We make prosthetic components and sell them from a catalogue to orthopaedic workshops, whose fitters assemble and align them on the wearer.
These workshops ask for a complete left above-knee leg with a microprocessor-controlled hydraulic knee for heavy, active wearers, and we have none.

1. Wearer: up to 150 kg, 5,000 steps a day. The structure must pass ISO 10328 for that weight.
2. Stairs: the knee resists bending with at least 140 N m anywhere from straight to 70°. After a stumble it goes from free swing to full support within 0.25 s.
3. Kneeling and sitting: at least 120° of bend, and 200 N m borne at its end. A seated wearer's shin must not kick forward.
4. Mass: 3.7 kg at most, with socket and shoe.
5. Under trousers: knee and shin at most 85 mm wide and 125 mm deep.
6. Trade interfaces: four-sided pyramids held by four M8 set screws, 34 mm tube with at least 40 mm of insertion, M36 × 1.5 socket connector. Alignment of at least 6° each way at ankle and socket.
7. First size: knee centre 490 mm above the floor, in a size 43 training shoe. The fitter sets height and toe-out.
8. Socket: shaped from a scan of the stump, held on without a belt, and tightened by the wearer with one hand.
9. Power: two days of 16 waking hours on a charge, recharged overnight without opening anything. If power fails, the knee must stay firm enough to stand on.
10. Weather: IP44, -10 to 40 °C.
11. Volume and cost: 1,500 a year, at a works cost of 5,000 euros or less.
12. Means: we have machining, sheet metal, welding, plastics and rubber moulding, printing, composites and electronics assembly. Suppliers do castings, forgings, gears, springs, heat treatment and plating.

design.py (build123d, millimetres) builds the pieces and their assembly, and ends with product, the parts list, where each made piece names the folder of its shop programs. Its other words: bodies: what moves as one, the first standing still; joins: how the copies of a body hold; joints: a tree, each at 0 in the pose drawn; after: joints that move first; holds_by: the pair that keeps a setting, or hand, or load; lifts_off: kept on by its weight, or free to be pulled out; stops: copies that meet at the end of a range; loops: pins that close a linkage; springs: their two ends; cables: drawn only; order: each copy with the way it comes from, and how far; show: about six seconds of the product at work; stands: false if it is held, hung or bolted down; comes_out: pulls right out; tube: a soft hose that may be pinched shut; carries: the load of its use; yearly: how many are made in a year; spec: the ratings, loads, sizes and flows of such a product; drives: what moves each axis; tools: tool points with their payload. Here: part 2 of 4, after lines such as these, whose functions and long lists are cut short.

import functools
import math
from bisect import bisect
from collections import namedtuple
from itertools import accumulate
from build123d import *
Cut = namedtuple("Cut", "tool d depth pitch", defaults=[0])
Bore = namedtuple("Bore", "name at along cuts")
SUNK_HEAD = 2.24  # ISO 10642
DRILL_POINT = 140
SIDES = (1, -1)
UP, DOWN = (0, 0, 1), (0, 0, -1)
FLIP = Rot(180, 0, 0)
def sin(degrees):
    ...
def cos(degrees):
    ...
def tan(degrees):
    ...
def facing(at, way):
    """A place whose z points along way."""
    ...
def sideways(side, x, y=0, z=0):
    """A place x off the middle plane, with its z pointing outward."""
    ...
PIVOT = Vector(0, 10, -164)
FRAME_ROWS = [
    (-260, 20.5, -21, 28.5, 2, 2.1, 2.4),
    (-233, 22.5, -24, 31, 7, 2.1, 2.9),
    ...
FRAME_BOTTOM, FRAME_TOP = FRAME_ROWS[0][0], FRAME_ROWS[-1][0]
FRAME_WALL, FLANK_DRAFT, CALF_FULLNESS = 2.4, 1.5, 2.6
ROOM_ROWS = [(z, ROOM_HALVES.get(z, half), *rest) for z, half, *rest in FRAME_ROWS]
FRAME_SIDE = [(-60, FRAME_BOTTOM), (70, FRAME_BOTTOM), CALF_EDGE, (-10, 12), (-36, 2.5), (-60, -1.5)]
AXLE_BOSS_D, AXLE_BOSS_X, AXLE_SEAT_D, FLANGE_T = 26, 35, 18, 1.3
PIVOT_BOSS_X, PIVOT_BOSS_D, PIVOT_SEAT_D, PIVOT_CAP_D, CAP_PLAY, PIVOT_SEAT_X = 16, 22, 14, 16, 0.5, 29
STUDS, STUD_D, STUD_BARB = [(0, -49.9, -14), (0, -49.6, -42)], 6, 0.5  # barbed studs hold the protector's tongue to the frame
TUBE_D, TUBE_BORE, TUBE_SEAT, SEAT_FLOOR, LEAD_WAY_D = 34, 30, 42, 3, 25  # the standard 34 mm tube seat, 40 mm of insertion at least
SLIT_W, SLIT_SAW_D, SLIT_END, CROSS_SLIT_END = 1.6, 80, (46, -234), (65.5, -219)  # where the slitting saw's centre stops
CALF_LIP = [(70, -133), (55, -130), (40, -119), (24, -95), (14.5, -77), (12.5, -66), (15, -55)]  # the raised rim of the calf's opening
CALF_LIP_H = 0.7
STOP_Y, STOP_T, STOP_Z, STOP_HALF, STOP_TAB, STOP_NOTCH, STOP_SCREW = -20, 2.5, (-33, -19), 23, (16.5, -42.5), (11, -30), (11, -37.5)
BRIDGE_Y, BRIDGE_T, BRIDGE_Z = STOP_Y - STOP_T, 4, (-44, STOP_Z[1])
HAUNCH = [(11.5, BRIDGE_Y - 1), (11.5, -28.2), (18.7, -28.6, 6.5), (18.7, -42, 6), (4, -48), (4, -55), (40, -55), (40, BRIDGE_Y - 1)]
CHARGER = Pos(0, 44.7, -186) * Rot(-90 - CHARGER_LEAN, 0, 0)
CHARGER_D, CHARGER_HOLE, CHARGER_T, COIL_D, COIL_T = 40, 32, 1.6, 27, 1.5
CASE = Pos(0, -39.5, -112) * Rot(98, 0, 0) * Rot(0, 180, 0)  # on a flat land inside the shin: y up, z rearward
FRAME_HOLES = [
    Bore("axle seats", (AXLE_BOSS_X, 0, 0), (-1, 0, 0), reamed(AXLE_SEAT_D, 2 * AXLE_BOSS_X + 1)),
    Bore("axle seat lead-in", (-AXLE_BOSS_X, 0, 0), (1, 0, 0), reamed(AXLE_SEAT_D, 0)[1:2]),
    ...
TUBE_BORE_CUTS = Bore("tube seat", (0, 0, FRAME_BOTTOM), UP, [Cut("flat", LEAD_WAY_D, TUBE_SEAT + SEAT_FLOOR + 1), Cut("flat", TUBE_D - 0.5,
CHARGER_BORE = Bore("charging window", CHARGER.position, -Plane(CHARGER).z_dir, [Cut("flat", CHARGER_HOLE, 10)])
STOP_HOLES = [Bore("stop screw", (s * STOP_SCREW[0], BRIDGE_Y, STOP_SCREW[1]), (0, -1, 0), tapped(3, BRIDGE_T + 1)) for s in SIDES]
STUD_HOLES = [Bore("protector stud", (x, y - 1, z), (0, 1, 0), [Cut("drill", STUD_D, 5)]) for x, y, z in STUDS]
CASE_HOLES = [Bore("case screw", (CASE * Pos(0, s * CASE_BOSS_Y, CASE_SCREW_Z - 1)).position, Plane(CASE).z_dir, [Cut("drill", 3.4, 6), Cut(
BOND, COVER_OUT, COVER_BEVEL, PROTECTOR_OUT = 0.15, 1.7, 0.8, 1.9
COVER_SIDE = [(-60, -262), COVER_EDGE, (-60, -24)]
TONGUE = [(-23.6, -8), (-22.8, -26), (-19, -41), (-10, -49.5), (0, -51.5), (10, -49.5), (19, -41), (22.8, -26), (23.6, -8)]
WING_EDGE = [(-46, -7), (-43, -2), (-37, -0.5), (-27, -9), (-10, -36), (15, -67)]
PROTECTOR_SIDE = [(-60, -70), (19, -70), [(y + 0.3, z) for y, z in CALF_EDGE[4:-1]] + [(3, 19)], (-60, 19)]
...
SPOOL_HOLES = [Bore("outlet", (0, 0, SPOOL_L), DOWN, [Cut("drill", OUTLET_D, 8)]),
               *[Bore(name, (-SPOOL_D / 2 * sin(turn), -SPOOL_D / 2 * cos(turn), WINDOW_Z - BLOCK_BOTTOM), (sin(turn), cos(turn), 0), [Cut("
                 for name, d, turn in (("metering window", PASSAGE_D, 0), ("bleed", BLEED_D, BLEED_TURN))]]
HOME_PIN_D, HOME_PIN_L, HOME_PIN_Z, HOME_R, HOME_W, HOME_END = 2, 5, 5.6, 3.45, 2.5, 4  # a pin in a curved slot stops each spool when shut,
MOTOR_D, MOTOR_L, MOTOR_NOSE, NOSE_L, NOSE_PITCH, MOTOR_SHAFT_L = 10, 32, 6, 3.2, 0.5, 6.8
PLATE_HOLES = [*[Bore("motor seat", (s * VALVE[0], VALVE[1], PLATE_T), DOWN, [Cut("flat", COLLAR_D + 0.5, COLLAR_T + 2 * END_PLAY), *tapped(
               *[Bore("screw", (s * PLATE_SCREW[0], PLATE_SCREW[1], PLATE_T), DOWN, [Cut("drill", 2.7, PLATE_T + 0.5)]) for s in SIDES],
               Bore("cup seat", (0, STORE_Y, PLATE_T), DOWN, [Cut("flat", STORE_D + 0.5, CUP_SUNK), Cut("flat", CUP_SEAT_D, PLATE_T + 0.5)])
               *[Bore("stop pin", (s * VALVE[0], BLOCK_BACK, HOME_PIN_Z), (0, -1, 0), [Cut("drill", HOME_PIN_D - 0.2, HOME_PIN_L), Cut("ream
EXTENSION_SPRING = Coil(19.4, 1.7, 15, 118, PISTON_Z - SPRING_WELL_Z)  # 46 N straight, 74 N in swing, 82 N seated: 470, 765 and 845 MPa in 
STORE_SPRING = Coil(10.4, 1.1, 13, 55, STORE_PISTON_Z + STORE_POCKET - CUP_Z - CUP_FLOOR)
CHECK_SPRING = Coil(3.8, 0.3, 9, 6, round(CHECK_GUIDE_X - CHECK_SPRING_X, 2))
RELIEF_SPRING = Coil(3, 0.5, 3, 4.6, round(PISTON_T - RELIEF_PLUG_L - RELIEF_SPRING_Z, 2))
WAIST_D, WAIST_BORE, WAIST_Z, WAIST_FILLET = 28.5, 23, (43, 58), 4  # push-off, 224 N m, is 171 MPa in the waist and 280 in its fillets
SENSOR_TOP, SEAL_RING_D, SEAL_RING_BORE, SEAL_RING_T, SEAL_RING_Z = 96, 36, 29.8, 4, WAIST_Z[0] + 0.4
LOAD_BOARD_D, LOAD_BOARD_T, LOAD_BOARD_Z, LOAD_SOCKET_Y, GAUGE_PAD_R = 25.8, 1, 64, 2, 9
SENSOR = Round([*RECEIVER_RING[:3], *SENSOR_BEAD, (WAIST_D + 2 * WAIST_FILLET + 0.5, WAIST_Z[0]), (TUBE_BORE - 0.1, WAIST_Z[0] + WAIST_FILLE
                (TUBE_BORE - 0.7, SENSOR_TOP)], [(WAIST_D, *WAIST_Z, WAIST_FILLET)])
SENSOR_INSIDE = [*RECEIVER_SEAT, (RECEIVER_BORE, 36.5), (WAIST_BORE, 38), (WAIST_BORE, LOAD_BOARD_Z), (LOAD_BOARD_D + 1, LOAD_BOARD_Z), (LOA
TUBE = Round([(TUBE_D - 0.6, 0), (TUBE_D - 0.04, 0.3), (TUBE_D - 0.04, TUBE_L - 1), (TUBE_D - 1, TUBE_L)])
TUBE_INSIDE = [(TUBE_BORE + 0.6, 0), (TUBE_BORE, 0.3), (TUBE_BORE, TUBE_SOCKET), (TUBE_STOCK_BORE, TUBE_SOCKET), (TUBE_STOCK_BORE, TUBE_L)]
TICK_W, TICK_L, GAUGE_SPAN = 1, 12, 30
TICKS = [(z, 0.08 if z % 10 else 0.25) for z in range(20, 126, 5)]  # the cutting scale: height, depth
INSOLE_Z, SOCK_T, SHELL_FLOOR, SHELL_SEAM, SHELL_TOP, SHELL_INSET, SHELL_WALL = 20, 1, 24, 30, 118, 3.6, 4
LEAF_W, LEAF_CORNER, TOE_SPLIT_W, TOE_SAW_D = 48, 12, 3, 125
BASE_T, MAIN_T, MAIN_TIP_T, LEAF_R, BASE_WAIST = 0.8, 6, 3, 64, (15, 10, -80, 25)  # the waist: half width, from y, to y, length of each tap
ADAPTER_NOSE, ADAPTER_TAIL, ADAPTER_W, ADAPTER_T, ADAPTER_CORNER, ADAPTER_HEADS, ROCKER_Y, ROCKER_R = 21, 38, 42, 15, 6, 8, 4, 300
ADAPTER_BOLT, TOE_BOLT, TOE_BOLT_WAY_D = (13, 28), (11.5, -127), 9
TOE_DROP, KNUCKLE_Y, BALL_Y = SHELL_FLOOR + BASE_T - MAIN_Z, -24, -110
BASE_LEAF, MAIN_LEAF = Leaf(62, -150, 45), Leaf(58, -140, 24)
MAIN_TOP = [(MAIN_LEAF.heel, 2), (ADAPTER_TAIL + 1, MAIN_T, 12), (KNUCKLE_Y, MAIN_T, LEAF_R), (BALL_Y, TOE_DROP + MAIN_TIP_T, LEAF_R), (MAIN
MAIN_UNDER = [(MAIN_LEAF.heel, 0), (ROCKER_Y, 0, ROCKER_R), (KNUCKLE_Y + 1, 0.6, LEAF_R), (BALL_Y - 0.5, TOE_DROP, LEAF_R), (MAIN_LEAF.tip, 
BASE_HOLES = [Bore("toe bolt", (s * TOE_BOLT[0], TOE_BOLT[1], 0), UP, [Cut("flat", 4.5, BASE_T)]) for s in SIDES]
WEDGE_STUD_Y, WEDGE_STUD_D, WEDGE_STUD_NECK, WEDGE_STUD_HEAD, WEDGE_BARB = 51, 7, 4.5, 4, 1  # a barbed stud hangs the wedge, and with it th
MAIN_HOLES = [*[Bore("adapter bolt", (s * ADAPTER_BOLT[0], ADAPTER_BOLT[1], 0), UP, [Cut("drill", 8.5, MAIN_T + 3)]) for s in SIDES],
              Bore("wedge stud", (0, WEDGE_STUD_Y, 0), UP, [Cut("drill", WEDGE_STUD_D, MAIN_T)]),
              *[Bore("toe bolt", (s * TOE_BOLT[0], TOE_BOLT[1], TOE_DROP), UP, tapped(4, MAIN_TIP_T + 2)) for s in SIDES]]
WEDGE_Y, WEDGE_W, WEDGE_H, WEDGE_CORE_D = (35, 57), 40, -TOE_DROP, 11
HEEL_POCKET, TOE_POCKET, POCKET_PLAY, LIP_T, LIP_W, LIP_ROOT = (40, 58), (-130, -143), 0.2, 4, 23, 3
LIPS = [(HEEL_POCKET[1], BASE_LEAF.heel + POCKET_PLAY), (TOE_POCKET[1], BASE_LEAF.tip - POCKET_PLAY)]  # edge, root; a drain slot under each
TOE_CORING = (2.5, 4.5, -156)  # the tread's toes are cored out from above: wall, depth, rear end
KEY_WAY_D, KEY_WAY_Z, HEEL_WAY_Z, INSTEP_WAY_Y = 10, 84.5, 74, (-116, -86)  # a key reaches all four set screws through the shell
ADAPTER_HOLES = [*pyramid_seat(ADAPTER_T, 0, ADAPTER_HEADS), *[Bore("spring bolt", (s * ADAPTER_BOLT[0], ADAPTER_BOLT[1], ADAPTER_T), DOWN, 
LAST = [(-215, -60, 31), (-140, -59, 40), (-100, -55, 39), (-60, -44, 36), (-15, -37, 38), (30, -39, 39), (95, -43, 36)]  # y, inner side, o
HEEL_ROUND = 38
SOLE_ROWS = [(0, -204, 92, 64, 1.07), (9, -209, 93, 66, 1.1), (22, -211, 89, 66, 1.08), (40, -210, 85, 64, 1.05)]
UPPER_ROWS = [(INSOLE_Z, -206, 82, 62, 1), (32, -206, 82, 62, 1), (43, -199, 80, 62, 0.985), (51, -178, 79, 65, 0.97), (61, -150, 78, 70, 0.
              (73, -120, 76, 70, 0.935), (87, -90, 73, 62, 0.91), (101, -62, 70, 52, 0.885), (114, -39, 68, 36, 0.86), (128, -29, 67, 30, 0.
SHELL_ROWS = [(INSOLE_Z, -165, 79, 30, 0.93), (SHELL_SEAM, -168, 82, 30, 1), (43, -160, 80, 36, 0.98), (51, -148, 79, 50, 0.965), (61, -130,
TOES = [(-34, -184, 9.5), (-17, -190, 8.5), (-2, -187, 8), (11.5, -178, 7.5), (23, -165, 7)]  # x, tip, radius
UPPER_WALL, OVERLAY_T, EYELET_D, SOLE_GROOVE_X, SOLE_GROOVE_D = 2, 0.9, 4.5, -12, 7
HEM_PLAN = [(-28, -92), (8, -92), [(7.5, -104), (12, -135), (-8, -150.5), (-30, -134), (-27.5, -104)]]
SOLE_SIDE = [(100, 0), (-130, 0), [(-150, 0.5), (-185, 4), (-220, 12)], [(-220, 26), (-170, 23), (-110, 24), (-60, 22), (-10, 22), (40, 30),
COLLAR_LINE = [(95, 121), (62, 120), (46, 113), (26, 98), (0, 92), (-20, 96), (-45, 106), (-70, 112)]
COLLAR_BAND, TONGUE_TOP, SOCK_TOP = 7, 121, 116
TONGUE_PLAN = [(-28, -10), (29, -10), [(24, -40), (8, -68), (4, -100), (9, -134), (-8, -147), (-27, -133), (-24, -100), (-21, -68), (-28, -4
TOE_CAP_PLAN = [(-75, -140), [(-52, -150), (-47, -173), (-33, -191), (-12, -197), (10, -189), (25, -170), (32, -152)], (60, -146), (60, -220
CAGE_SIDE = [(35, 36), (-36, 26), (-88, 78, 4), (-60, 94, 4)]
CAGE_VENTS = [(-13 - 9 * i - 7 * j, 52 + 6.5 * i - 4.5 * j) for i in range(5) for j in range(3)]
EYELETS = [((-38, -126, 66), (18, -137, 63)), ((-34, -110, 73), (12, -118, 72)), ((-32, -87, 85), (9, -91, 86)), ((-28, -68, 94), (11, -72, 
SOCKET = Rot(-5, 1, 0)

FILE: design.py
SOCKET_ROWS = [(40, -29, 26, -45, 20), (64, -57, 36, -75, 23), (90, -78, 46, -95, 24.8), (125, -92, 54, -110, 30.5), (165, -98.5, 56.5, -116.5, 33),
               (220, -101, 58.5, -119, 35), (280, -102.5, 60, -120.5, 36.5), (380, -105, 63, -123, 39)]
SOCKET_FULLNESS, SOCKET_WALL, SOCKET_FLOOR, LINER_T, LINER_GAP, LINER_FILLET = 2.25, 4, 73.5, 2, 0.4, 20
SOCKET_SWELL = [(40, 1), (90, 1), (125, 0), (380, 0)]  # z, and how much thicker the wall is there, where the knee's moment enters it
BINDING_AT, BINDING_D, BINDING_L = [(50, 283), (205, 282)], 5, 6  # two binding posts under the brim hang the leg on the inner socket
SOCKET_BRIM = [(-115, 289), (-70, 298), (-40, 300), (-10, 299), (30, 309), (55, 329), (70, 340)]
LINER_BRIM = [(-115, 302), (-70, 306), (-40, 311), (-10, 321), (30, 340), (55, 355), (70, 362)]
DIAL_AT, DIAL_D, DIAL_MOUNT_D, DIAL_PROUD, DIAL_POCKET = (251.5, 125), 36, 40, 3, 4  # degrees round the socket, z
DIAL_TAB_D, DIAL_TAB_TURN = 6, 225
AIR_VALVE_AT, AIR_VALVE_FLANGE, AIR_VALVE_D, AIR_VALVE_PROUD = (217, 84.5), 42, 32, 0.5
AIR_VALVE_TAB = [(-13, 15), (13, 15), (0, 27.5, 5)]
AIR_VALVE_HOLE, AIR_VALVE_NECK, AIR_VALVE_NECK_L, AIR_SLEEVE_D, AIR_SLEEVE_L = 22, 18.6, 9.5, 22.8, 5  # the sleeve is squeezed by a fifth in the inner socket
PANEL_AT, WINDOW_W, WINDOW_H, WINDOW_R, PANEL_GAP, PANEL_PROUD, PANEL_T = (191, 201), 92, 140, 18, 6, 1.5, 4
WINDOW_BOW, PAD_GAP = 7, 0.6
LACE_D, LACE_WAY_D, LACE_DEPTH, RIDGE_R, RIDGE_H = 1, 3, 0.1, 6, 2.5
LACE_TUBE_D, LACE_TUBE_BORE, LACE_PORT_D, LACE_PORTS = 2.8, 1.6, 4, 32  # the powder is blown out through a port from inside every 30 mm; then the ways are lined
# The lace runs from the dial across the panel, round the back to the outer side, and home across the panel again; the dial winds both ends
LACE_PATH = [(259, 141), (264, 160), (267, 186), (266, 217), (256, 241), (240, 249), (220, 249), (191, 248), (160, 248), (120, 248), (80, 249), (40, 250), (0, 250), (-24, 247), (-38, 230),
             (-41, 205), (-38, 180), (-24, 163), (0, 161), (40, 164), (80, 168), (120, 171), (160, 172), (191, 173), (218, 173), (232, 171), (240, 160), (244, 140)]
DEGREE = 1.4  # mm round the socket


# ---- Outlines and lofts
def outline(*items):
    """A face through corners (x, y), rounded corners (x, y, r) and [lists of points] that a spline follows."""
    runs = [[Vector(p) for p in item] if isinstance(item, list) else [Vector(item[:2])] for item in items]
    edges, ends = [], []
    for k, (item, run) in enumerate(zip(items, runs)):
        if isinstance(item, list):
            edges.append(Edge.make_spline(run))
        elif len(item) == 3:
            a, b = (runs[k - 1][-1] - run[0]).normalized(), (runs[(k + 1) % len(runs)][0] - run[0]).normalized()
            half = a.get_angle(b) / 2
            run = [run[0] + a * item[2] / tan(half), run[0] + (a + b).normalized() * item[2] * (1 / sin(half) - 1), run[0] + b * item[2] / tan(half)]
            edges.append(Edge.make_three_point_arc(*run))
        ends.append((run[0], run[-1]))
    edges += [Edge.make_line(a[1], b[0]) for a, b in zip(ends, ends[1:] + ends[:1]) if (a[1] - b[0]).length > 1e-6]
    face = Face(Wire(edges))
    return face if face.normal_at().Z > 0 else -face


def across(*items, mode=Mode.INTERSECT, plane=Plane.YZ, reach=150):
    """Extrudes an outline both ways from a middle plane."""
    return extrude(plane * outline(*items), reach, both=True, mode=mode)


def spin(profile, mode=Mode.ADD):
    """Revolves (d, z) corners about z; (d, z, r) is reached by an arc."""
    points = [Vector(0, 0, profile[0][1]), *(Vector(p[0] / 2, 0, p[1]) for p in profile), Vector(0, 0, profile[-1][1])]
    edges = []
    for a, b, corner in zip(points, points[1:] + points[:1], [*profile, (), ()]):
        if len(corner) == 3:
            rise = corner[2] - math.sqrt(corner[2] ** 2 - (b - a).length ** 2 / 4)
            edges.append(Edge.make_three_point_arc(a, (a + b) / 2 + Vector(0, 1, 0).cross(b - a).normalized() * rise, b))
        elif (b - a).length > 1e-6:
            edges.append(Edge.make_line(a, b))
    return revolve(Face(Wire(edges)), Axis.Z, mode=mode)


def ring(outer, inner, z0, z1, mode=Mode.ADD):
    return revolve(Plane.XZ * outline((inner / 2, z0), (outer / 2, z0), (outer / 2, z1), (inner / 2, z1)), Axis.Z, mode=mode)


def turned(sizes):
    spin(sizes.outside)
    for d, z0, z1, *r in sizes.grooves:
        revolve(Plane.XZ * outline((d / 2, z0, *r), (d, z0), (d, z1), (d / 2, z1, *r)), Axis.Z, mode=Mode.SUBTRACT)


def peg(place, d, z0, z1, draft=0, mode=Mode.ADD):
    """A round boss or hole along a place's z, d across at z0 and narrowing by the draft toward z1."""
    plane, h = Plane(place * Pos(0, 0, z0) * (FLIP if z1 < z0 else Pos())), abs(z1 - z0)
    add(Solid.make_cone(d / 2, d / 2 - h * tan(draft), h, plane) if draft else Solid.make_cylinder(d / 2, h, plane), mode=mode)


def drill(holes):
    """Cuts drilled, bored, reamed, tapped and countersunk holes."""
    for hole in holes:
        for tool, d, depth, _ in hole.cuts:
            profile = {"drill": [(d, 0), (d, depth), (0, depth + d / 2 / tan(DRILL_POINT / 2))], "sink": [(d, 0), (0, d / 2)],
                       "edge": [(d + 2 * depth, 0), (d - 1, depth + 0.5)]}.get(tool, [(d, 0), (d, depth)])
            add(facing(hole.at, hole.along) * spin(profile, Mode.PRIVATE), mode=Mode.SUBTRACT)


def rounded_box(w, length, r):
    return outline(*((x * w / 2, y * length / 2, r) for x, y in ((1, 1), (-1, 1), (-1, -1), (1, -1))))


def between(rows, at):
    """A table's values at any station, on curves that never overshoot its rows."""
    k = min(max(bisect([r[0] for r in rows], at) - 1, 0), len(rows) - 2)
    rates = [[(v - u) / (b[0] - a[0]) for u, v in zip(a[1:], b[1:])] for a, b in zip(rows, rows[1:])]
    slopes = [rates[0], *([2 * p * q / (p + q) if p * q > 0 else 0 for p, q in zip(a, b)] for a, b in zip(rates, rates[1:])), rates[-1]]
    h = rows[k + 1][0] - rows[k][0]
    t = (at - rows[k][0]) / h
    return [(1 + 2 * t) * (1 - t) ** 2 * a + t * (1 - t) ** 2 * h * p + t * t * (3 - 2 * t) * b + t * t * (t - 1) * h * q
            for a, b, p, q in zip(rows[k][1:], rows[k + 1][1:], slopes[k], slopes[k + 1])]


def grown(rows, z, grow, ways):
    """The row at z with its first columns moved outward, square to the surface; ways says which way is out."""
    low, row, high = (between(rows, z + dz) for dz in (-2, 0, 2))
    return [v + way * grow * math.hypot(1, (b - a) / 4) for a, v, b, way in zip(low, row, high, ways)] + row[len(ways):]


def section(point, count):
    """A closed outline of two splines through point(0 to 360 degrees), with its points at even steps."""
    edges = []
    for start in (0, 180):
        fine = [tuple(point(start + k / 2)) for k in range(361)]
        run = [0, *accumulate(map(math.dist, fine, fine[1:]))]
        spots = [(bisect(run, s := run[-1] * k / count) - 1, s) for k in range(1, count)]
        points = [Vector(fine[i]) + (Vector(fine[i + 1]) - fine[i]) * ((s - run[i]) / (run[i + 1] - run[i])) for i, s in spots]
        ways = [(Vector(b) - a).normalized() * (run[-1] / count) for a, b in (fine[:2], fine[-2:])]
        edges.append(Edge.make_spline([fine[0], *points, fine[-1]], ways, parameters=list(range(count + 1)), scale=False))
    return Wire(edges)


def steps(a, b, count):
    return [a + (b - a) * k / count for k in range(count + 1)]


def power(v, n):
    return math.copysign(abs(v) ** (2 / n), v) if abs(v) > 1e-9 else 0


def knee_section(z, grow, rows=FRAME_ROWS, rake=0, side_in=0, front_in=0):
    half, front, back, mid, nose, flank = grown(rows, z, grow, (1, -1, 1))

    def point(t):
        if t % 360 <= 180:
            x, y = (half - side_in) * power(cos(t), CALF_FULLNESS), mid + (back - mid) * sin(t)
        else:
            ahead = (mid - front - front_in) * power(-sin(t), flank)
            x, y = (half - side_in - ahead * tan(FLANK_DRAFT)) * power(cos(t), nose), mid - ahead
        return x, y, z + rake * y
    return section(point, 18)


@functools.cache
def knee_skin(grow):
    return Solid.make_loft([knee_section(z, grow) for z in steps(FRAME_BOTTOM - 4, FRAME_TOP, 16)])


@functools.cache
def knee_room(gap=0):
    room = Solid.make_loft([knee_section(z, -FRAME_WALL - gap, ROOM_ROWS) for z in steps(FRAME_BOTTOM, FRAME_TOP, 16)])
    return room.split(Plane.XY.offset(FRAME_BOTTOM + TUBE_SEAT + SEAT_FLOOR))


@functools.cache
def protector_skin(grow):
    """The frame's upper part under a crown that is rounded widely in front and tightly at the sides."""
    less = PROTECTOR_OUT - grow
    side_r, front_r = CROWN_SIDE_R - 2 * less, CROWN_FRONT_R - less

    def crown(turn):
        side, front = CROWN_TOP - less - side_r * (1 - sin(turn)), CROWN_FRONT - less - front_r * (1 - sin(turn))
        return side, (side - front) / CROWN_RUN, side_r * (1 - cos(turn)), front_r * (1 - cos(turn))
    top, rake = crown(0)[:2]
    skirt = [(top - 90 * (1 - f), rake * f * f, 0, 0) for f in steps(0, 1, 7)]
    low, high = (Solid.make_loft([knee_section(z, grow, FRAME_ROWS, *rest) for z, *rest in rows]) for rows in (skirt, map(crown, steps(0, 80, 4))))
    shared = [low.faces().filter_by(GeomType.PLANE).sort_by(Axis.Z)[-1], high.faces().filter_by(GeomType.PLANE).sort_by(Axis.Z)[0]]
    return Solid(Shell([face for face in low.faces() + high.faces() if face not in shared]))


def socket_point(turn, z, grow=0, row=None):
    x0, x1, y0, y1 = row or grown(SOCKET_ROWS, z, grow, (-1, 1, -1, 1))
    r = (abs(cos(turn)) ** SOCKET_FULLNESS + abs(sin(turn)) ** SOCKET_FULLNESS) ** (-1 / SOCKET_FULLNESS)
    return Vector((x0 + x1 + (x1 - x0) * r * cos(turn)) / 2, (y0 + y1 + (y1 - y0) * r * sin(turn)) / 2, z)


def on_socket(turn, z):
    """A place on the socket's surface, z outward and y upward."""
    round_way, up_way = socket_point(turn + 4, z) - socket_point(turn - 4, z), socket_point(turn, z + 8) - socket_point(turn, z - 8)
    return Plane(socket_point(turn, z), round_way, round_way.cross(up_way)).location


@functools.cache
def socket_skin(grow, bottom=SOCKET_ROWS[0][0], swell=False):
    levels = [bottom + (SOCKET_ROWS[-1][0] - bottom) * (0.7 * f + 0.3 * f * f) for f in steps(0, 1, 20)]
    rows = [grown(SOCKET_ROWS, z, grow - swell * between(SOCKET_SWELL, z)[0], (-1, 1, -1, 1)) for z in levels]
    return Solid.make_loft([section(lambda t: socket_point(t + 115, z, row=row), 8) for z, row in zip(levels, rows)])


def lace_path():
    """The lace's path, unrolled."""
    return Edge.make_spline([Vector(DEGREE * turn, z) for turn, z in LACE_PATH])


def lace_line(depth):
    """The lace's path, that far under the socket's surface."""
    return Edge.make_spline([socket_point(p.X / DEGREE, p.Y, -depth) for p in lace_path().positions(steps(0, 1, 70))])


@functools.cache
def lace_pipe(d, depth, *bore):
    line, count = lace_line(depth), 32
    stations = [(line @ t, (line % t) * (line.length / count / 3)) for t in steps(0, 1, count)]
    path = Wire([Edge.make_bezier(a, a + u, b - v, b) for (a, u), (b, v) in zip(stations, stations[1:])])
    outside, *inside = (Wire.make_circle(size / 2, Plane(line @ 0, z_dir=line % 0)) for size in (d, *bore))
    return Solid.sweep(Face(outside, inside), path)


def foot_section(rows, z, grow):
    toe, heel, toe_round, width = grown(rows, z, grow, (-1, 1))

    def point(t):
        y = (toe + heel) / 2 + (heel - toe) / 2 * sin(t)
        inner, outer = between(LAST, y)
        end = max((toe + toe_round + grow - y) / (toe_round + grow), (y - heel + HEEL_ROUND + grow) / (HEEL_ROUND + grow), 0)
        return width * (inner + outer) / 2 + math.copysign((width * (outer - inner) / 2 + grow) * math.sqrt(max(0, 1 - end * end)), cos(t)), y, z
    return section(point, 16)


@functools.cache
def foot_skin(table, grow, z0, z1, count=14):
    rows = {"sole": SOLE_ROWS, "upper": UPPER_ROWS, "shell": SHELL_ROWS[1:], "tread": SHELL_ROWS[:2]}[table]
    return Solid.make_loft([foot_section(rows, z, grow) for z in steps(z0, z1, count)])


def shoe_skin(grow, past=0):
    return foot_skin("upper", grow, INSOLE_Z - past, UPPER_ROWS[-1][0] + abs(past))


def leaf_plan(leaf, gap=0):
    return Pos(0, (leaf.heel + leaf.tip) / 2) * rounded_box(LEAF_W + 2 * gap, leaf.heel - leaf.tip + 2 * gap, LEAF_CORNER + gap)


# ---- Knee: frame and covers
@functools.cache
def frame_core(stock=0):
    """The room inside the frame, less the bosses of pivot and axle, the stop's bridge and the land for the electronics."""
    with BuildPart() as core:
        add(knee_room())
        for s in SIDES:
            peg(sideways(s, 0, PIVOT.Y, PIVOT.Z), PIVOT_BOSS_D, PIVOT_BOSS_X, AXLE_BOSS_X, draft=-10, mode=Mode.SUBTRACT)
            peg(sideways(s, 0), AXLE_BOSS_D, AXLE_BOSS_FACE - stock, AXLE_BOSS_X, mode=Mode.SUBTRACT)
            extrude(Pos(0, 0, STOP_Z[0]) * outline(*[(s * x, *rest) for x, *rest in HAUNCH]), STOP_Z[1] - STOP_Z[0], mode=Mode.SUBTRACT)
        with Locations((0, BRIDGE_Y - BRIDGE_T / 2, sum(BRIDGE_Z) / 2)):
            Box(2 * AXLE_BOSS_X, BRIDGE_T, BRIDGE_Z[1] - BRIDGE_Z[0], mode=Mode.SUBTRACT)
        with Locations(CASE * Pos(0, 0, -10)):
            Box(60, 260, 20, mode=Mode.SUBTRACT)
    return core.part


@functools.cache
def frame_outside():
    with BuildPart() as outside:
        add(knee_skin(CALF_LIP_H))
        across(CALF_LIP, (CALF_LIP[0][0], CALF_LIP[-1][1]))
        add(knee_skin(0))
        across(*FRAME_SIDE)
        for s in SIDES:
            peg(sideways(s, 0), AXLE_BOSS_D, HEAD_W / 2, AXLE_BOSS_X)
        peg(CHARGER, CHARGER_D, -11, 0)
    return outside.part

def make_frame():
    with BuildPart() as frame:
        add(frame_outside())
        add(frame_core(), mode=Mode.SUBTRACT)
        drill([*FRAME_HOLES, *CASE_HOLES, *STUD_HOLES, *STOP_HOLES, CHARGER_BORE, TUBE_BORE_CUTS])
        peg(sideways(1, 0, *SLIT_END), SLIT_SAW_D, -SLIT_W / 2, SLIT_W / 2, mode=Mode.SUBTRACT)
        peg(Pos(0, *CROSS_SLIT_END), SLIT_SAW_D, -SLIT_W / 2, SLIT_W / 2, mode=Mode.SUBTRACT)
    return frame.part


def make_flexion_stop():
    half = [(STOP_NOTCH[0], STOP_NOTCH[1], 2), (STOP_NOTCH[0], STOP_Z[1], 1), (STOP_HALF, STOP_Z[1], 1), (STOP_HALF, STOP_Z[0], 1), (STOP_TAB[0], STOP_Z[0], 2), (*STOP_TAB, 4)]
    with BuildPart() as stop:
        extrude(outline(*half, *[(-x, z, r) for x, z, r in half[::-1]]), STOP_T)
        drill([Bore("screw", (s * STOP_SCREW[0], STOP_SCREW[1], 0), UP, [Cut("flat", 3.4, STOP_T), Cut("sink", 3 * SUNK_HEAD, 0)]) for s in SIDES])
    return stop.part


def tongue_outline(gap=0):
    edge = [(x + gap * x / TONGUE[-1][0], z - gap * (abs(x) < 20)) for x, z in TONGUE]
    return [edge, (edge[-1][0], FRAME_TOP), (edge[0][0], FRAME_TOP)]


def make_shin_cover():
    with BuildPart() as cover:
        add(knee_skin(COVER_OUT))
        across(*COVER_SIDE)
        add(knee_skin(BOND), mode=Mode.SUBTRACT)
        across(*tongue_outline(0.4), plane=Plane.XZ, mode=Mode.SUBTRACT)
        chamfer(cover.faces().sort_by(SortBy.AREA)[-1].edges(), COVER_BEVEL)
        peg(sideways(1, 0, PIVOT.Y, PIVOT.Z), PIVOT_CAP_D + CAP_PLAY, -40, 40, mode=Mode.SUBTRACT)
    return cover.part


def make_knee_protector():
    with BuildPart() as notches:  # the frame's horns show between the tongue and the wings
        across(WING_EDGE, (30, WING_EDGE[-1][1]), (30, -80), (-60, -80), (-60, -12), mode=Mode.ADD)
        across(*tongue_outline(), plane=Plane.XZ, mode=Mode.SUBTRACT)
    with BuildPart() as protector:
        add(protector_skin(PROTECTOR_OUT))
        across(*PROTECTOR_SIDE)
        add(protector_skin(BOND), mode=Mode.SUBTRACT)
        add(notches.part, mode=Mode.SUBTRACT)
        extrude(outline(*HEAD_OPENING), FRAME_TOP, mode=Mode.SUBTRACT)
        peg(sideways(1, 0), AXLE_BOSS_D + 2 * BOND, -40, 40, mode=Mode.SUBTRACT)
        shank, catch = STUD_D - 0.2, FRAME_WALL + BOND
        for stud in STUDS:
            add(facing(stud, (0, 1, 0)) * spin([(shank, -1), (shank, catch), (STUD_D + 2 * STUD_BARB, catch + 0.2), (STUD_D - 1, catch + 2)], Mode.PRIVATE))
            peg(facing(stud, (0, 1, 0)), STUD_D / 2, catch + 2, 0, draft=2, mode=Mode.SUBTRACT)
    return protector.part


def make_axle_cap():
    with BuildPart() as cap:
        add(Pos(AXLE_CAP_OFFSET, 0) * spin([(AXLE_CAP_D, -CAP_RIM), (AXLE_CAP_D, 0.5), (AXLE_CAP_D - 2, CAP_T)], Mode.PRIVATE))
        peg(Pos(), AXLE_HEAD_D + 2, -CAP_RIM, 0, draft=40, mode=Mode.SUBTRACT)
        peg(Pos(), 20, CAP_T, CAP_T + 0.8, draft=40)
        peg(Pos(), 14, CAP_T + 0.8, CAP_T, draft=40, mode=Mode.SUBTRACT)
        peg(Pos(), 8, CAP_T, CAP_T + 0.7, draft=40)
        peg(Pos(), CAP_PEG_D, 0, -1.5, draft=2)
        peg(Pos(), CAP_PEG_D - 2.1, -1.5, 0.7, draft=2, mode=Mode.SUBTRACT)
    return cap.part


def make_pivot_cap():
    with BuildPart() as cap:
        spin([(PIVOT_CAP_D, 0), (PIVOT_CAP_D - 0.05, 2.1), (PIVOT_CAP_D - 2, 2.7)])
        peg(Pos(), PIVOT_CAP_D - 3.5, 2.7, 2.3, draft=50, mode=Mode.SUBTRACT)
        peg(Pos(), CAP_PEG_D, 0, -1.2, draft=2)
    return cap.part


def make_charging_cover():
    with BuildPart() as cover:
        spin([(CHARGER_HOLE - 0.4, -3), (CHARGER_HOLE - 0.2, 0), (CHARGER_D, 0), (CHARGER_D, 0.8), (CHARGER_D - 2, CHARGER_T)])
        peg(Pos(), CHARGER_HOLE - 2.6, -3, 0, draft=2, mode=Mode.SUBTRACT)
        peg(Pos(), CHARGER_HOLE + 2, CHARGER_T, CHARGER_T - 0.3, draft=45, mode=Mode.SUBTRACT)  # centres the charger
    return cover.part


# ---- Socket
DIAL = on_socket(*DIAL_AT) * Pos(0, 0, DIAL_PROUD)
AIR_VALVE = on_socket(*AIR_VALVE_AT) * Pos(0, 0, AIR_VALVE_PROUD)
AIR_VALVE_BORE = Bore("air valve", AIR_VALVE.position, -Plane(AIR_VALVE).z_dir, [Cut("drill", AIR_VALVE_HOLE, 20)])
PANEL = on_socket(*PANEL_AT)
BINDINGS = [on_socket(*spot) for spot in BINDING_AT]
BINDING_HOLES = [Bore("binding post", place.position, -Plane(place).z_dir, [Cut("drill", BINDING_D, 12)]) for place in BINDINGS]


def window_plan(less):
    x, y, r = WINDOW_W / 2 - less, WINDOW_H / 2 - less, WINDOW_R - less
    side = [(x - WINDOW_BOW, -y, r), (x + 2, 0, 300), (x - WINDOW_BOW, y, r)]
    return PANEL * outline(*side, *((-u, -v, r) for u, v, r in side))


def window(less, mode):
    return extrude(window_plan(less), 35, both=True, mode=mode)


def socket_room(wall, floor, r):
    skin = socket_skin(-wall, floor, swell=True)
    return skin.fillet(r, skin.faces().sort_by(Axis.Z)[0].edges())


@functools.cache
def lace_gaps():
    """Where the lace runs bare: between socket and panel, and into the dial."""
    with BuildPart(mode=Mode.PRIVATE) as gaps:
        window(0, Mode.ADD)
        window(PANEL_GAP, Mode.SUBTRACT)
        peg(DIAL, DIAL_MOUNT_D + 0.3, -12, 5)
    return gaps.part


def lace_ports():
    flat, ports = lace_path(), []
    for spot in flat.positions(steps(0, 1, LACE_PORTS)):
        place = on_socket(spot.X / DEGREE, spot.Y) * Pos(0, 0, -LACE_DEPTH - 0.4) * FLIP
        if min(gap.distance_to(place.position) for gap in lace_gaps().solids()) > 2 * LACE_PORT_D:
            ports.append(Solid.make_cylinder(LACE_PORT_D / 2, SOCKET_WALL + 1, Plane(place)))
    return ports


def under_brim(brim):
    across(brim, (brim[-1][0], 0), (brim[0][0], 0), plane=Plane.XZ)


def hub_plan(width, arm):
    with BuildSketch(mode=Mode.PRIVATE) as plan:
        SlotCenterPoint((0, -arm / 2), (0, 0), width)
    return plan.sketch


def hub_block(width, arm, face, depth):
    """The hub's outline from a face with a rounded edge, that deep."""
    with BuildPart(mode=Mode.PRIVATE) as block:
        extrude(Pos(0, 0, face) * hub_plan(width, arm), depth, dir=UP)
        fillet(block.edges().filter_by_position(Axis.Z, face - 0.1, face + 0.1), POCKET_FILLET)
    return block.part


def make_socket_plate():
    with BuildPart() as plate:
        add(hub_block(SOCKET_PLATE_W, SOCKET_PLATE_ARM, 0, SOCKET_PLATE_T))
        drill(SOCKET_PLATE_HOLES)
    return plate.part


def make_outer_socket():
    level = SOCKET.inverse()
    with BuildPart() as socket:
        add(socket_skin(0))
        under_brim(SOCKET_BRIM)
        add(lace_pipe(2 * RIDGE_R, RIDGE_R - RIDGE_H))
        peg(DIAL, DIAL_MOUNT_D + 13, -10, 0, draft=25)
        peg(AIR_VALVE, AIR_VALVE_FLANGE + 8, -9, 0, draft=20)
        add(socket_room(SOCKET_WALL, SOCKET_FLOOR, LINER_FILLET), mode=Mode.SUBTRACT)
        peg(level, 200, 0, ANCHOR_TOP + 0.4, mode=Mode.SUBTRACT)  # clear of the clamp's jaws
        add(level * hub_block(HUB_D + 0.4, HUB_ARM, RECEIVER_TOP + HUB_TOP, -HUB_TOP), mode=Mode.SUBTRACT)
        window(0, Mode.SUBTRACT)
        peg(DIAL, DIAL_MOUNT_D + 0.3, -DIAL_POCKET, 5, mode=Mode.SUBTRACT)
        peg(AIR_VALVE, AIR_SLEEVE_D + 0.5, -12, 2, mode=Mode.SUBTRACT)
        add(lace_pipe(LACE_WAY_D, LACE_DEPTH), mode=Mode.SUBTRACT)
        add(lace_ports(), mode=Mode.SUBTRACT)
        add(level * hub_block(SOCKET_PLATE_W + 0.6, SOCKET_PLATE_ARM, SOCKET_PLATE_Z, 16), mode=Mode.SUBTRACT)
        peg(level * Pos(0, FLOOR_HOLE_Y), FLOOR_HOLE_D, ANCHOR_TOP, SOCKET_PLATE_Z + 1, mode=Mode.SUBTRACT)
        for x, y in ANCHOR_SCREWS:
            peg(level * Pos(x, y), ANCHOR_POST_D + 0.5, ANCHOR_TOP, SOCKET_PLATE_Z + 1, mode=Mode.SUBTRACT)
        for place in BINDINGS:
            peg(place, BINDING_D + 0.3, 2, -10, mode=Mode.SUBTRACT)
    return socket.part


def liner_skin(depth=0):
    return socket_room(SOCKET_WALL + LINER_GAP + depth, SOCKET_FLOOR + LINER_GAP / 2 + depth, LINER_FILLET - depth)


def make_inner_socket():
    with BuildPart() as liner:
        add(liner_skin())
        under_brim(LINER_BRIM)
        add(liner_skin(LINER_T), mode=Mode.SUBTRACT)
        drill([AIR_VALVE_BORE, *BINDING_HOLES])
    return liner.part


def make_panel():
    with BuildPart() as panel:
        add(socket_skin(PANEL_PROUD))
        add(lace_pipe(2 * RIDGE_R, RIDGE_R - PANEL_PROUD - 1))
        window(PANEL_GAP, Mode.INTERSECT)
        add(socket_skin(PANEL_PROUD - PANEL_T), mode=Mode.SUBTRACT)
        add(lace_pipe(LACE_WAY_D, LACE_DEPTH), mode=Mode.SUBTRACT)
        add(lace_ports(), mode=Mode.SUBTRACT)
    return panel.part


def make_panel_pad():
    with BuildPart() as pad:
        add(socket_skin(PANEL_PROUD - PANEL_T - 0.1))
        window(PAD_GAP, Mode.INTERSECT)
        add(socket_skin(-SOCKET_WALL), mode=Mode.SUBTRACT)
    return pad.part


def make_lace():
    with BuildPart() as lace:
        add(lace_pipe(LACE_D, LACE_DEPTH))
        peg(DIAL, DIAL_MOUNT_D, -12, 5, mode=Mode.SUBTRACT)
    return lace.part


def lace_tubes():
    """The five lengths of liner, longest first: round the back, from the dial, two in the panel, back to the dial."""
    with BuildPart() as tubes:
        add(lace_pipe(LACE_TUBE_D, LACE_DEPTH, LACE_TUBE_BORE))
        add(lace_gaps(), mode=Mode.SUBTRACT)
    return tubes.solids().sort_by(SortBy.VOLUME, reverse=True)


def make_dial_mount():
    with BuildPart() as mount:
        spin([(DIAL_MOUNT_D, -DIAL_POCKET), (DIAL_MOUNT_D, 0.5), (DIAL_MOUNT_D - 2, 1.5), (12, 1.5), (12, 5)])
        peg(Rot(0, 0, DIAL_TAB_TURN) * Pos(DIAL_MOUNT_D / 2 + 2, 0), DIAL_TAB_D, 0.1, 1.2)  # release tab
    return mount.part


def make_dial_knob():
    with BuildPart() as knob:
        spin([(DIAL_D, 1.6), (DIAL_D, 8), (DIAL_D - 4, 11), (14, 12)])
        peg(Pos(), 12.1, 1, 5.1, mode=Mode.SUBTRACT)
        for turn in (50, 170, 290):  # finger scoops leave a three-armed grip
            peg(Rot(0, 0, turn) * Pos(23, 0), 33, 13, 7, draft=20, mode=Mode.SUBTRACT)
            extrude(Rot(0, 0, turn) * Pos(13, 0, 6) * rounded_box(2.4, 5, 1), 2, mode=Mode.SUBTRACT)
        peg(Pos(), 11, 12, 12.4, draft=45)
    return knob.part


def make_air_valve_seat():
    shoulder = AIR_SLEEVE_L - AIR_VALVE_NECK_L
    with BuildPart() as seat:
        spin([(AIR_VALVE_NECK, -AIR_VALVE_NECK_L), (AIR_VALVE_NECK, shoulder), (AIR_SLEEVE_D, shoulder), (AIR_SLEEVE_D, 0), (AIR_VALVE_FLANGE, 0), (AIR_VALVE_FLANGE - 2, 1.5)])
        extrude(outline(*AIR_VALVE_TAB), 1.2)
        peg(Pos(), 16, -10, 2, mode=Mode.SUBTRACT)
    return seat.part


def make_air_valve():
    with BuildPart() as valve:
        spin([(16, -7), (16, 1.5), (AIR_VALVE_D + 2, 1.5), (AIR_VALVE_D + 2, 3.5), (AIR_VALVE_D - 2, 4.5), (AIR_VALVE_D - 3, 8), (AIR_VALVE_D - 9, 10.5, 4)])
        spin([(6, -8), (6, 7), (12, 7), (12, 11)], Mode.SUBTRACT)
    return valve.part


def make_air_valve_button():
    with BuildPart() as button:
        spin([(12, 7), (12, 11), (10, 12)])
    return button.part


# ---- Foot shell, sock and shoe
def toes(z0, z1):
    with BuildPart(mode=Mode.PRIVATE) as row:
        for x, tip, r in TOES:
            add(Pos(x, tip + r, SHELL_SEAM) * Rot(90, 0, 0) * spin([(2 * r, -36), (2 * r, 0), (0, r, r)], Mode.PRIVATE))
        peg(Pos(), 500, z0, z1, mode=Mode.INTERSECT)
    return row.part


def make_foot_shell():
    # Moulded without its tread, so that the core draws; the two are bonded on the bench and pulled on as one
    with BuildPart() as shell:
        add(foot_skin("shell", -SHELL_INSET, SHELL_SEAM, SHELL_TOP))
        add(toes(SHELL_SEAM, SHELL_TOP))
        add(foot_skin("shell", -SHELL_INSET - SHELL_WALL, SHELL_SEAM - 1, SHELL_TOP + 1), mode=Mode.SUBTRACT)
        peg(sideways(1, 0, 0, KEY_WAY_Z), KEY_WAY_D, -50, 50, mode=Mode.SUBTRACT)
        peg(facing((0, 0, HEEL_WAY_Z), (0, 1, 0)), KEY_WAY_D, 0, 100, mode=Mode.SUBTRACT)
        with BuildSketch(Plane.XY.offset(SHELL_SEAM)):
            SlotCenterPoint((0, sum(INSTEP_WAY_Y) / 2), (0, INSTEP_WAY_Y[0]), KEY_WAY_D)
        extrude(amount=SHELL_TOP, mode=Mode.SUBTRACT)
    return shell.part


def drain_slots():
    return [Pos(-LIP_W / 2, min(lip)) * Solid.make_box(LIP_W, max(lip) - min(lip), SHELL_FLOOR + BASE_T + POCKET_PLAY) for lip in LIPS]


def make_shell_tread():
    with BuildPart() as hollow:
        add(foot_skin("tread", -SHELL_INSET - SHELL_WALL, SHELL_FLOOR, SHELL_SEAM + 1, 4))
        across((TOE_POCKET[0], 0), (HEEL_POCKET[0], 0), (HEEL_POCKET[0], SHELL_TOP), (TOE_POCKET[0], SHELL_TOP))
    with BuildPart() as tread:
        add(foot_skin("tread", -SHELL_INSET, INSOLE_Z + SOCK_T, SHELL_SEAM, 4))
        add(toes(INSOLE_Z + SOCK_T, SHELL_SEAM))
        add(hollow.part, mode=Mode.SUBTRACT)
        extrude(Pos(0, 0, SHELL_FLOOR) * leaf_plan(BASE_LEAF, POCKET_PLAY), SHELL_SEAM - SHELL_FLOOR, mode=Mode.SUBTRACT)
        for edge, root in LIPS:
            extrude(Pos(0, (edge + root + math.copysign(LIP_ROOT, root)) / 2, SHELL_FLOOR + BASE_T + POCKET_PLAY) * rounded_box(LIP_W, abs(root - edge) + LIP_ROOT, 1), LIP_T, taper=10)
        add(drain_slots(), mode=Mode.SUBTRACT)
        wall, depth, rear = TOE_CORING
        for x, tip, r in TOES[:-1]:
            extrude(Pos(x, (rear + tip + r) / 2, SHELL_SEAM) * rounded_box(2 * (r - wall), rear - tip - r, wall), -depth, taper=22, mode=Mode.SUBTRACT)
        for s in SIDES:
            peg(Pos(s * TOE_BOLT[0], TOE_BOLT[1], SHELL_FLOOR), TOE_BOLT_WAY_D, 0, INSOLE_Z - SHELL_FLOOR, draft=3, mode=Mode.SUBTRACT)
    return tread.part


def make_sock():
    with BuildPart() as sock:
        add(shoe_skin(-UPPER_WALL - 0.2))
        peg(Pos(), 500, SOCK_TOP, 200, mode=Mode.SUBTRACT)
        add(shoe_skin(-UPPER_WALL - 0.2 - SOCK_T, -SOCK_T), mode=Mode.SUBTRACT)
    return sock.part


def make_shoe_sole():
    with BuildPart() as sole:
        add(foot_skin("sole", 0, -1, SOLE_ROWS[-1][0], 5))
        across(*SOLE_SIDE)
        peg(facing((SOLE_GROOVE_X, -150, -4), (0, -5, 1)), SOLE_GROOVE_D, 0, 80, mode=Mode.SUBTRACT)  # the tread's groove runs out under the toe
        add(shoe_skin(OVERLAY_T + 0.1), mode=Mode.SUBTRACT)
    return sole.part


def under_collar(drop=0, mode=Mode.INTERSECT):
    across([(y, z - drop) for y, z in COLLAR_LINE], (-230, COLLAR_LINE[-1][1]), (-230, 0), (COLLAR_LINE[0][0], 0), mode=mode)


def punch_eyelets():
    for row in EYELETS:
        for eyelet in row:
            peg(Pos(eyelet), EYELET_D, -12, 12, mode=Mode.SUBTRACT)


def make_shoe_upper():
    with BuildPart() as hem:  # round the throat
        add(shoe_skin(2 * OVERLAY_T))
        across(*HEM_PLAN, plane=Plane.XY.offset(TONGUE_TOP), reach=80)
    with BuildPart() as upper:
        add(shoe_skin(0))
        add(hem.part)
        under_collar(COLLAR_BAND)
        for plan in (TONGUE_PLAN, TOE_CAP_PLAN):
            across(*plan, plane=Plane.XY, mode=Mode.SUBTRACT)
        add(shoe_skin(-UPPER_WALL, 1), mode=Mode.SUBTRACT)
        punch_eyelets()
    return upper.part


def make_shoe_collar():
    with BuildPart() as collar:
        add(shoe_skin(OVERLAY_T))
        under_collar()
        under_collar(COLLAR_BAND, Mode.SUBTRACT)
        across(*TONGUE_PLAN, plane=Plane.XY, mode=Mode.SUBTRACT)
        add(shoe_skin(-UPPER_WALL, 1), mode=Mode.SUBTRACT)
    return collar.part


def shoe_patch(plan):
    with BuildPart() as patch:
        add(shoe_skin(OVERLAY_T))
        across(*plan, plane=Plane.XY)
        across((-70, 0), (70, 0), (70, 95), (28, 95), (27, TONGUE_TOP, 7), (-26, TONGUE_TOP, 7), (-27, 95), (-70, 95), plane=Plane.XZ, reach=250)
        add(shoe_skin(-UPPER_WALL, 1), mode=Mode.SUBTRACT)
    return patch.part


def make_shoe_tongue():
    return shoe_patch(TONGUE_PLAN)


def make_shoe_toe_cap():
    return shoe_patch(TOE_CAP_PLAN)


def shoe_cage(side):
    with BuildPart() as cage:
        with BuildSketch(Plane.YZ.offset(-6)):
            add(outline(*CAGE_SIDE))
            with Locations(*CAGE_VENTS):
                Circle(1.6, mode=Mode.SUBTRACT)
        extrude(amount=side * 80)
        add(shoe_skin(OVERLAY_T), mode=Mode.INTERSECT)
        add(shoe_skin(0.05, 1), mode=Mode.SUBTRACT)
        punch_eyelets()
    return cage.part


def make_shoe_inner_cage():
    return shoe_cage(-1)


def make_shoe_outer_cage():
    return shoe_cage(1)


TOE_SAW = (MAIN_LEAF.tip + MAIN_LEAF.split - TOE_SAW_D / 2, TOE_DROP + MAIN_TIP_T / 2)  # where the centre of the saw that splits the toe stops


def base_plan():
    (waist, back, front, taper), half = BASE_WAIST, LEAF_W / 2
    side = [(half, BASE_LEAF.heel, LEAF_CORNER), *[(x, y, taper) for x, y in ((half, back + taper), (waist, back), (waist, front), (half, front - taper))], (half, BASE_LEAF.tip, LEAF_CORNER)]
    with BuildSketch(mode=Mode.PRIVATE) as plan:
        add(outline(*side, *[(-x, y, r) for x, y, r in side[::-1]]))
        SlotCenterPoint((0, BASE_LEAF.tip), (0, BASE_LEAF.tip + BASE_LEAF.split), TOE_SPLIT_W, mode=Mode.SUBTRACT)
    return plan.sketch


def make_base_spring():
    with BuildPart() as spring:
        extrude(base_plan(), BASE_T)
        drill(BASE_HOLES)
    return spring.part


def main_side():
    return Plane.YZ * outline(*MAIN_UNDER, *MAIN_TOP[::-1])


def make_main_spring():
    with BuildPart() as spring:
        extrude(main_side(), LEAF_W, both=True)
        extrude(leaf_plan(MAIN_LEAF), LEAF_W, both=True, mode=Mode.INTERSECT)
        peg(sideways(1, 0, *TOE_SAW), TOE_SAW_D, -TOE_SPLIT_W / 2, TOE_SPLIT_W / 2, mode=Mode.SUBTRACT)
        drill(MAIN_HOLES)
    return spring.part


def make_heel_wedge():
    with BuildPart() as wedge:
        extrude(rounded_box(WEDGE_W, WEDGE_Y[1] - WEDGE_Y[0], 5), WEDGE_H, taper=1)
        for s in SIDES:
            peg(Pos(s * WEDGE_W / 4.5, 0), WEDGE_CORE_D, WEDGE_H, 4, draft=1, mode=Mode.SUBTRACT)
        stud = Pos(0, WEDGE_STUD_Y - sum(WEDGE_Y) / 2, WEDGE_H)
        peg(stud, WEDGE_STUD_D, 0, WEDGE_STUD_NECK)
        peg(stud, WEDGE_STUD_D + 2 * WEDGE_BARB, WEDGE_STUD_NECK, WEDGE_STUD_NECK + WEDGE_STUD_HEAD, draft=25)
    return wedge.part


def adapter_plan():
    half = ADAPTER_W / 2
    return outline((half, ADAPTER_TAIL, ADAPTER_CORNER), (-half, ADAPTER_TAIL, ADAPTER_CORNER), (-half, -ADAPTER_NOSE, DOME_D / 2), (half, -ADAPTER_NOSE, DOME_D / 2))


def make_foot_adapter():
    with BuildPart() as adapter:
        with BuildSketch(Plane.YZ):
            with Locations((ROCKER_Y, ROCKER_R)):
                Circle(ROCKER_R)
                Rectangle(ROCKER_R, ROCKER_R, align=(Align.MIN, Align.MAX))
        extrude(amount=LEAF_W, both=True)
        extrude(Pos(0, 0, -1) * adapter_plan(), ADAPTER_T + 1, mode=Mode.INTERSECT)
        drill(ADAPTER_HOLES)
    return adapter.part


# ---- Pyramids, receivers and tube
def pyramid_blank():
    with BuildPart() as blank:
        turned(PYRAMID)
        rise = PYRAMID_TOP + 1 - NECK_Z
        flank = [(PYRAMID_NECK / 2, NECK_Z, NECK_FILLET), (DOME_D, NECK_Z), (DOME_D, NECK_Z + rise), (PYRAMID_NECK / 2 + rise * tan(PYRAMID_LEAN), NECK_Z + rise)]
        for turn in (0, 90, 180, 270):
            across(*flank, plane=Plane.XZ.rotated((0, 0, turn)), mode=Mode.SUBTRACT)
    return blank.part


def make_pyramid():
    with BuildPart() as pyramid:
        add(pyramid_blank())
        drill(PYRAMID_HOLES)
    return pyramid.part


def make_socket_receiver():
    with BuildPart() as receiver:
        turned(RECEIVER)
        spin(RECEIVER_INSIDE, Mode.SUBTRACT)
        for turn in SCALLOP_TURNS:
            peg(Rot(0, 0, turn) * Pos(RECEIVER_D / 2 + SCALLOP_R - SCALLOP_DEPTH, 0), 2 * SCALLOP_R, 0, SCALLOP_TOP, mode=Mode.SUBTRACT)
        drill(SET_SCREW_HOLES)
    return receiver.part


def anchor_plan():
    with BuildSketch(mode=Mode.PRIVATE) as plan:
        Circle(ANCHOR_D / 2)
        RectangleRounded(-LUG_X, LUG_W, 1, align=(Align.MAX, Align.CENTER))
        fillet(plan.vertices().filter_by(lambda v: -ANCHOR_D / 2 < v.X < -ANCHOR_D / 4), 4.5)
    return plan.sketch

def anchor_blank():
    with BuildPart() as blank:
        r = ANCHOR_D / 2
        revolve(Plane.YZ * outline((HUB_BORE / 2, 0), (r, 0), (r, ANCHOR_T, POCKET_FILLET), (2 * r, ANCHOR_T), (2 * r, ANCHOR_T + 1), (HUB_BORE / 2, ANCHOR_T + 1)), Axis.Z)  # the fillet under the arm
        extrude(hub_plan(HUB_D, HUB_ARM), HUB_TOP, mode=Mode.INTERSECT)
        extrude(anchor_plan(), ANCHOR_T)
        add(hub_block(HUB_D, HUB_ARM, HUB_TOP, ANCHOR_T - HUB_TOP))
        for x, y in ANCHOR_SCREWS:
            peg(Pos(x, y), ANCHOR_POST_D, HUB_TOP, HUB_TOP + SOCKET_GRIP)
        peg(Pos(), HUB_BORE, 0, HUB_TOP, mode=Mode.SUBTRACT)
    return blank.part


def make_socket_anchor():
    with BuildPart() as anchor:
        add(anchor_blank())
        drill(ANCHOR_HOLES)
        peg(Pos(), *ANCHOR_RELIEF, mode=Mode.SUBTRACT)
        with Locations((JAW_ROOT_X, 0, ANCHOR_T)):
            Box(ANCHOR_D, 2 * ANCHOR_D, JAW_CUT_W, align=(Align.MAX, Align.CENTER, Align.MIN), mode=Mode.SUBTRACT)
            Box(ANCHOR_D, SLIT_W, ANCHOR_T, align=(Align.MAX, Align.CENTER, Align.MAX), mode=Mode.SUBTRACT)
    return anchor.part


def make_load_sensor():
    with BuildPart() as sensor:
        turned(SENSOR)
        spin(SENSOR_INSIDE, Mode.SUBTRACT)
        drill(SET_SCREW_HOLES)
    return sensor.part


def make_tube():
    with BuildPart() as tube:
        turned(TUBE)
        spin(TUBE_INSIDE, Mode.SUBTRACT)
        with Locations(*[(0, depth - TUBE_D / 2 - TICK_W / 2, z) for z, depth in TICKS]):
            Cylinder(TICK_W / 2, TICK_L, rotation=(0, 90, 0), mode=Mode.SUBTRACT)
    return tube.part


def make_tube_seal():
    return sleeve(SEAL_RING_D, SEAL_RING_BORE, SEAL_RING_T)


def gauge_foil(r, span):
    with BuildPart() as gauge:
        revolve(Plane.XZ * outline((r, -4), (r + 0.3, -4), (r + 0.3, 4), (r, 4)), Axis.Z, span)
    return gauge.part


def make_strain_gauge():
    return gauge_foil(WAIST_BORE / 2 - 0.35, GAUGE_SPAN)


def make_force_gauge():
    return gauge_foil(SHANK_D / 2 + 0.05, FORCE_GAUGE_SPAN)


def make_load_board():
    with BuildPart() as board:
        peg(Pos(), LOAD_BOARD_D, 0, LOAD_BOARD_T)
    return board.part


# ---- Knee head and pivots
def head_side():
    with BuildSketch(mode=Mode.PRIVATE) as side:
        Circle(HEAD_R)
        Rectangle(2 * HEAD_R, HEAD_R, align=(Align.CENTER, Align.MIN), mode=Mode.SUBTRACT)
        add(outline(*HEAD_SIDE))
    return side.sketch


def make_knee_head():
    with BuildPart() as head:
        extrude(Plane.YZ * head_side(), HEAD_W / 2, both=True)
        with Locations((0, FORK_FLOOR, 0)):
            Box(FORK_W, 30, 60, align=(Align.CENTER, Align.MIN, Align.CENTER), mode=Mode.SUBTRACT)
        add(sideways(1, HEAD_W / 2) * ring(MAGNET_OD + 0.2, MAGNET_ID - 0.2, -MAGNET_T, 0, Mode.PRIVATE), mode=Mode.SUBTRACT)
        drill(HEAD_HOLES)
    return head.part


def make_head_hood():
    strip = outline((-HOOD_W / 2, -HOOD_R), (HOOD_W / 2, -HOOD_R), [(HOOD_W / 2 - 0.05, -HOOD_R - HOOD_EDGE_T), (0, -HOOD_R - HOOD_CROWN_T), (0.05 - HOOD_W / 2, -HOOD_R - HOOD_EDGE_T)])
    with BuildPart() as hood:
        revolve(strip, Axis.X, HOOD_WRAP)
        extrude(strip, HOOD_RISE)
    return hood.part


def lathe_piece(sizes, holes=()):
    with BuildPart() as piece:
        turned(sizes)
        drill(holes)
    return piece.part


def make_knee_axle():
    return lathe_piece(AXLE, AXLE_HOLES)


def make_damper_pin():
    return lathe_piece(PIN, PIN_HOLES)


def make_pivot_pin():
    return lathe_piece(PIVOT_PIN, PIVOT_PIN_HOLES)


def keyed_screw(sizes):
    with BuildPart() as screw:
        turned(sizes)
        with BuildSketch():
            RegularPolygon(SHAFT_KEY / 2, 6, major_radius=False)
        extrude(amount=SHAFT_SCREW_L, both=True, mode=Mode.SUBTRACT)
    return screw.part


def make_axle_screw():
    return keyed_screw(AXLE_SCREW)


def make_pivot_screw():
    return keyed_screw(PIVOT_SCREW)


def make_axle_insert():
    return lathe_piece(AXLE_INSERT, AXLE_INSERT_HOLES)


def make_pivot_insert():
    return lathe_piece(PIVOT_INSERT, PIVOT_INSERT_HOLES)


# ---- Damper
def cylinder_plan():
    with BuildSketch(mode=Mode.PRIVATE) as plan:
        Circle(BLOCK_R)
        add(outline(*BLOCK_PLAN))
    return plan.sketch


def make_cylinder():
    with BuildPart() as cylinder:
        extrude(Pos(0, 0, BLOCK_BOTTOM) * cylinder_plan(), BLOCK_TOP - BLOCK_BOTTOM)
        across(*SLOPE_CUT, mode=Mode.SUBTRACT)
        for s in SIDES:
            across(*[(s * x, z) for x, z in SHOULDER_CUT], plane=Plane.XZ, mode=Mode.SUBTRACT)
        drill([*CYLINDER_HOLES, *SLOPE_HOLES])
        for z, inward in LEAD_INS:
            peg(Pos(), BORE_LEAD_D, z, z + inward * PORT_W, BORE_LEAD_ANGLE, Mode.SUBTRACT)
        for centre, z in PORTS:
            peg(Pos(centre), PORT_CUTTER_D, z, z + PORT_W, mode=Mode.SUBTRACT)
            peg(Pos(), PORT_RING_D, z, z + PORT_W, mode=Mode.SUBTRACT)
    return cylinder.part


def flats(width, top):
    with Locations(*[(s * (width / 2 + 10), 0, top) for s in SIDES]):
        Box(20, 40, 40, align=(Align.CENTER, Align.CENTER, Align.MAX), mode=Mode.SUBTRACT)


def make_rod_guide():
    with BuildPart() as guide:
        turned(GUIDE)
        drill(GUIDE_HOLES)
        for groove in (WIPER_GROOVE, BARB_GROOVE):
            peg(Pos(), *groove, mode=Mode.SUBTRACT)
        flats(GUIDE_FLATS, GUIDE_FLAT_H - GUIDE_T)
    return guide.part


def make_end_cap():
    with BuildPart() as cap:
        turned(END_CAP)
        flats(EYE_W, END_CAP_FLAT_TOP)
        drill(END_CAP_HOLES)
    return cap.part


def make_lock_ring():
    with BuildPart() as nut:
        turned(LOCK_RING)
        flats(LOCK_RING_FLATS, LOCK_RING_T)
        drill(LOCK_RING_HOLES)
    return nut.part


def make_piston():
    with BuildPart() as piston:
        turned(PISTON)
        flats(SPRING_BOSS_FLATS, 0)
        drill(PISTON_HOLES)
    return piston.part


def make_piston_rod():
    return lathe_piece(ROD)


def eye_side():
    with BuildSketch(mode=Mode.PRIVATE) as side:
        Circle(EYE_R)
        Rectangle(EYE_NECK, EYE_SHANK, align=(Align.CENTER, Align.MAX))
        fillet(side.vertices().filter_by(lambda v: -EYE_R < v.Y < -1), EYE_NECK_R)
    return side.sketch


def make_rod_eye():
    with BuildPart() as eye:
        extrude(Plane.YZ * eye_side(), EYE_W / 2, both=True)
        drill(EYE_HOLES)
    return eye.part


def make_accumulator_piston():
    return lathe_piece(STORE_PISTON, STORE_PISTON_HOLES)


def make_spring_cup():
    return lathe_piece(CUP, CUP_HOLES)


def make_check_guide():
    return lathe_piece(CHECK_GUIDE)


def make_valve_spool():
    with BuildPart() as spool:
        turned(SPOOL)
        drill(SPOOL_HOLES)
        with Locations((0, -NOTCH_FLOOR, WINDOW_Z - BLOCK_BOTTOM)):
            Box(SPOOL_D, SPOOL_D, NOTCH_SAW_W, align=(Align.CENTER, Align.MAX, Align.CENTER), mode=Mode.SUBTRACT)
        with Locations((0, 0, -COLLAR_T)):
            Box(20, SLOT_W, 2 * SPOOL_SLOT, mode=Mode.SUBTRACT)  # takes the tang of the motor's shaft
        with BuildSketch(Plane.XY.offset(-COLLAR_T)):
            SlotArc(Edge.make_circle(HOME_R, start_angle=HOME_END, end_angle=180 - HOME_END), HOME_W)
        extrude(amount=SPOOL_SLOT, mode=Mode.SUBTRACT)
    return spool.part


def plate_plan():
    return outline((BLOCK_HALF, PLATE_FRONT, 1), *BLOCK_PLAN[2:4], (-BLOCK_HALF, PLATE_FRONT, 1), (-CUP_SEAT_D, PLATE_FRONT), (0, PLATE_FRONT + 3, 20), (CUP_SEAT_D, PLATE_FRONT))


def make_motor_plate():
    with BuildPart() as plate:
        extrude(plate_plan(), PLATE_T)
        drill(PLATE_HOLES)
    return plate.part


def make_ribbed_cover():
    with BuildPart() as cover:
        extrude(rounded_box(RIBBED_W, RIBBED_L, RIBBED_CORNER), RIBBED_T)
        with BuildSketch(Plane.XY.offset(RIBBED_T)):
            for x, y0, y1 in RIB_GROOVES:
                SlotCenterPoint((x, (y0 + y1) / 2), (x, y1), RIB_GROOVE)
        extrude(amount=-RIB_DEPTH, mode=Mode.SUBTRACT)
        drill(RIBBED_HOLES)
    return cover.part


def coil(sizes):
    return sleeve(sizes.outer, sizes.outer - 2 * sizes.wire, sizes.fitted)


def make_extension_spring():
    return coil(EXTENSION_SPRING)


def make_accumulator_spring():
    return coil(STORE_SPRING)


def make_check_spring():
    return coil(CHECK_SPRING)


def make_relief_spring():
    return coil(RELIEF_SPRING)


def make_valve_motor():
    with BuildPart() as motor:
        spin([(MOTOR_D - 1, -MOTOR_L), (MOTOR_D, 0.5 - MOTOR_L), (MOTOR_D, 0), (MOTOR_NOSE, 0), (MOTOR_NOSE, NOSE_L)])
        peg(Pos(), 3.05, -4, NOSE_L, mode=Mode.SUBTRACT)
    return motor.part
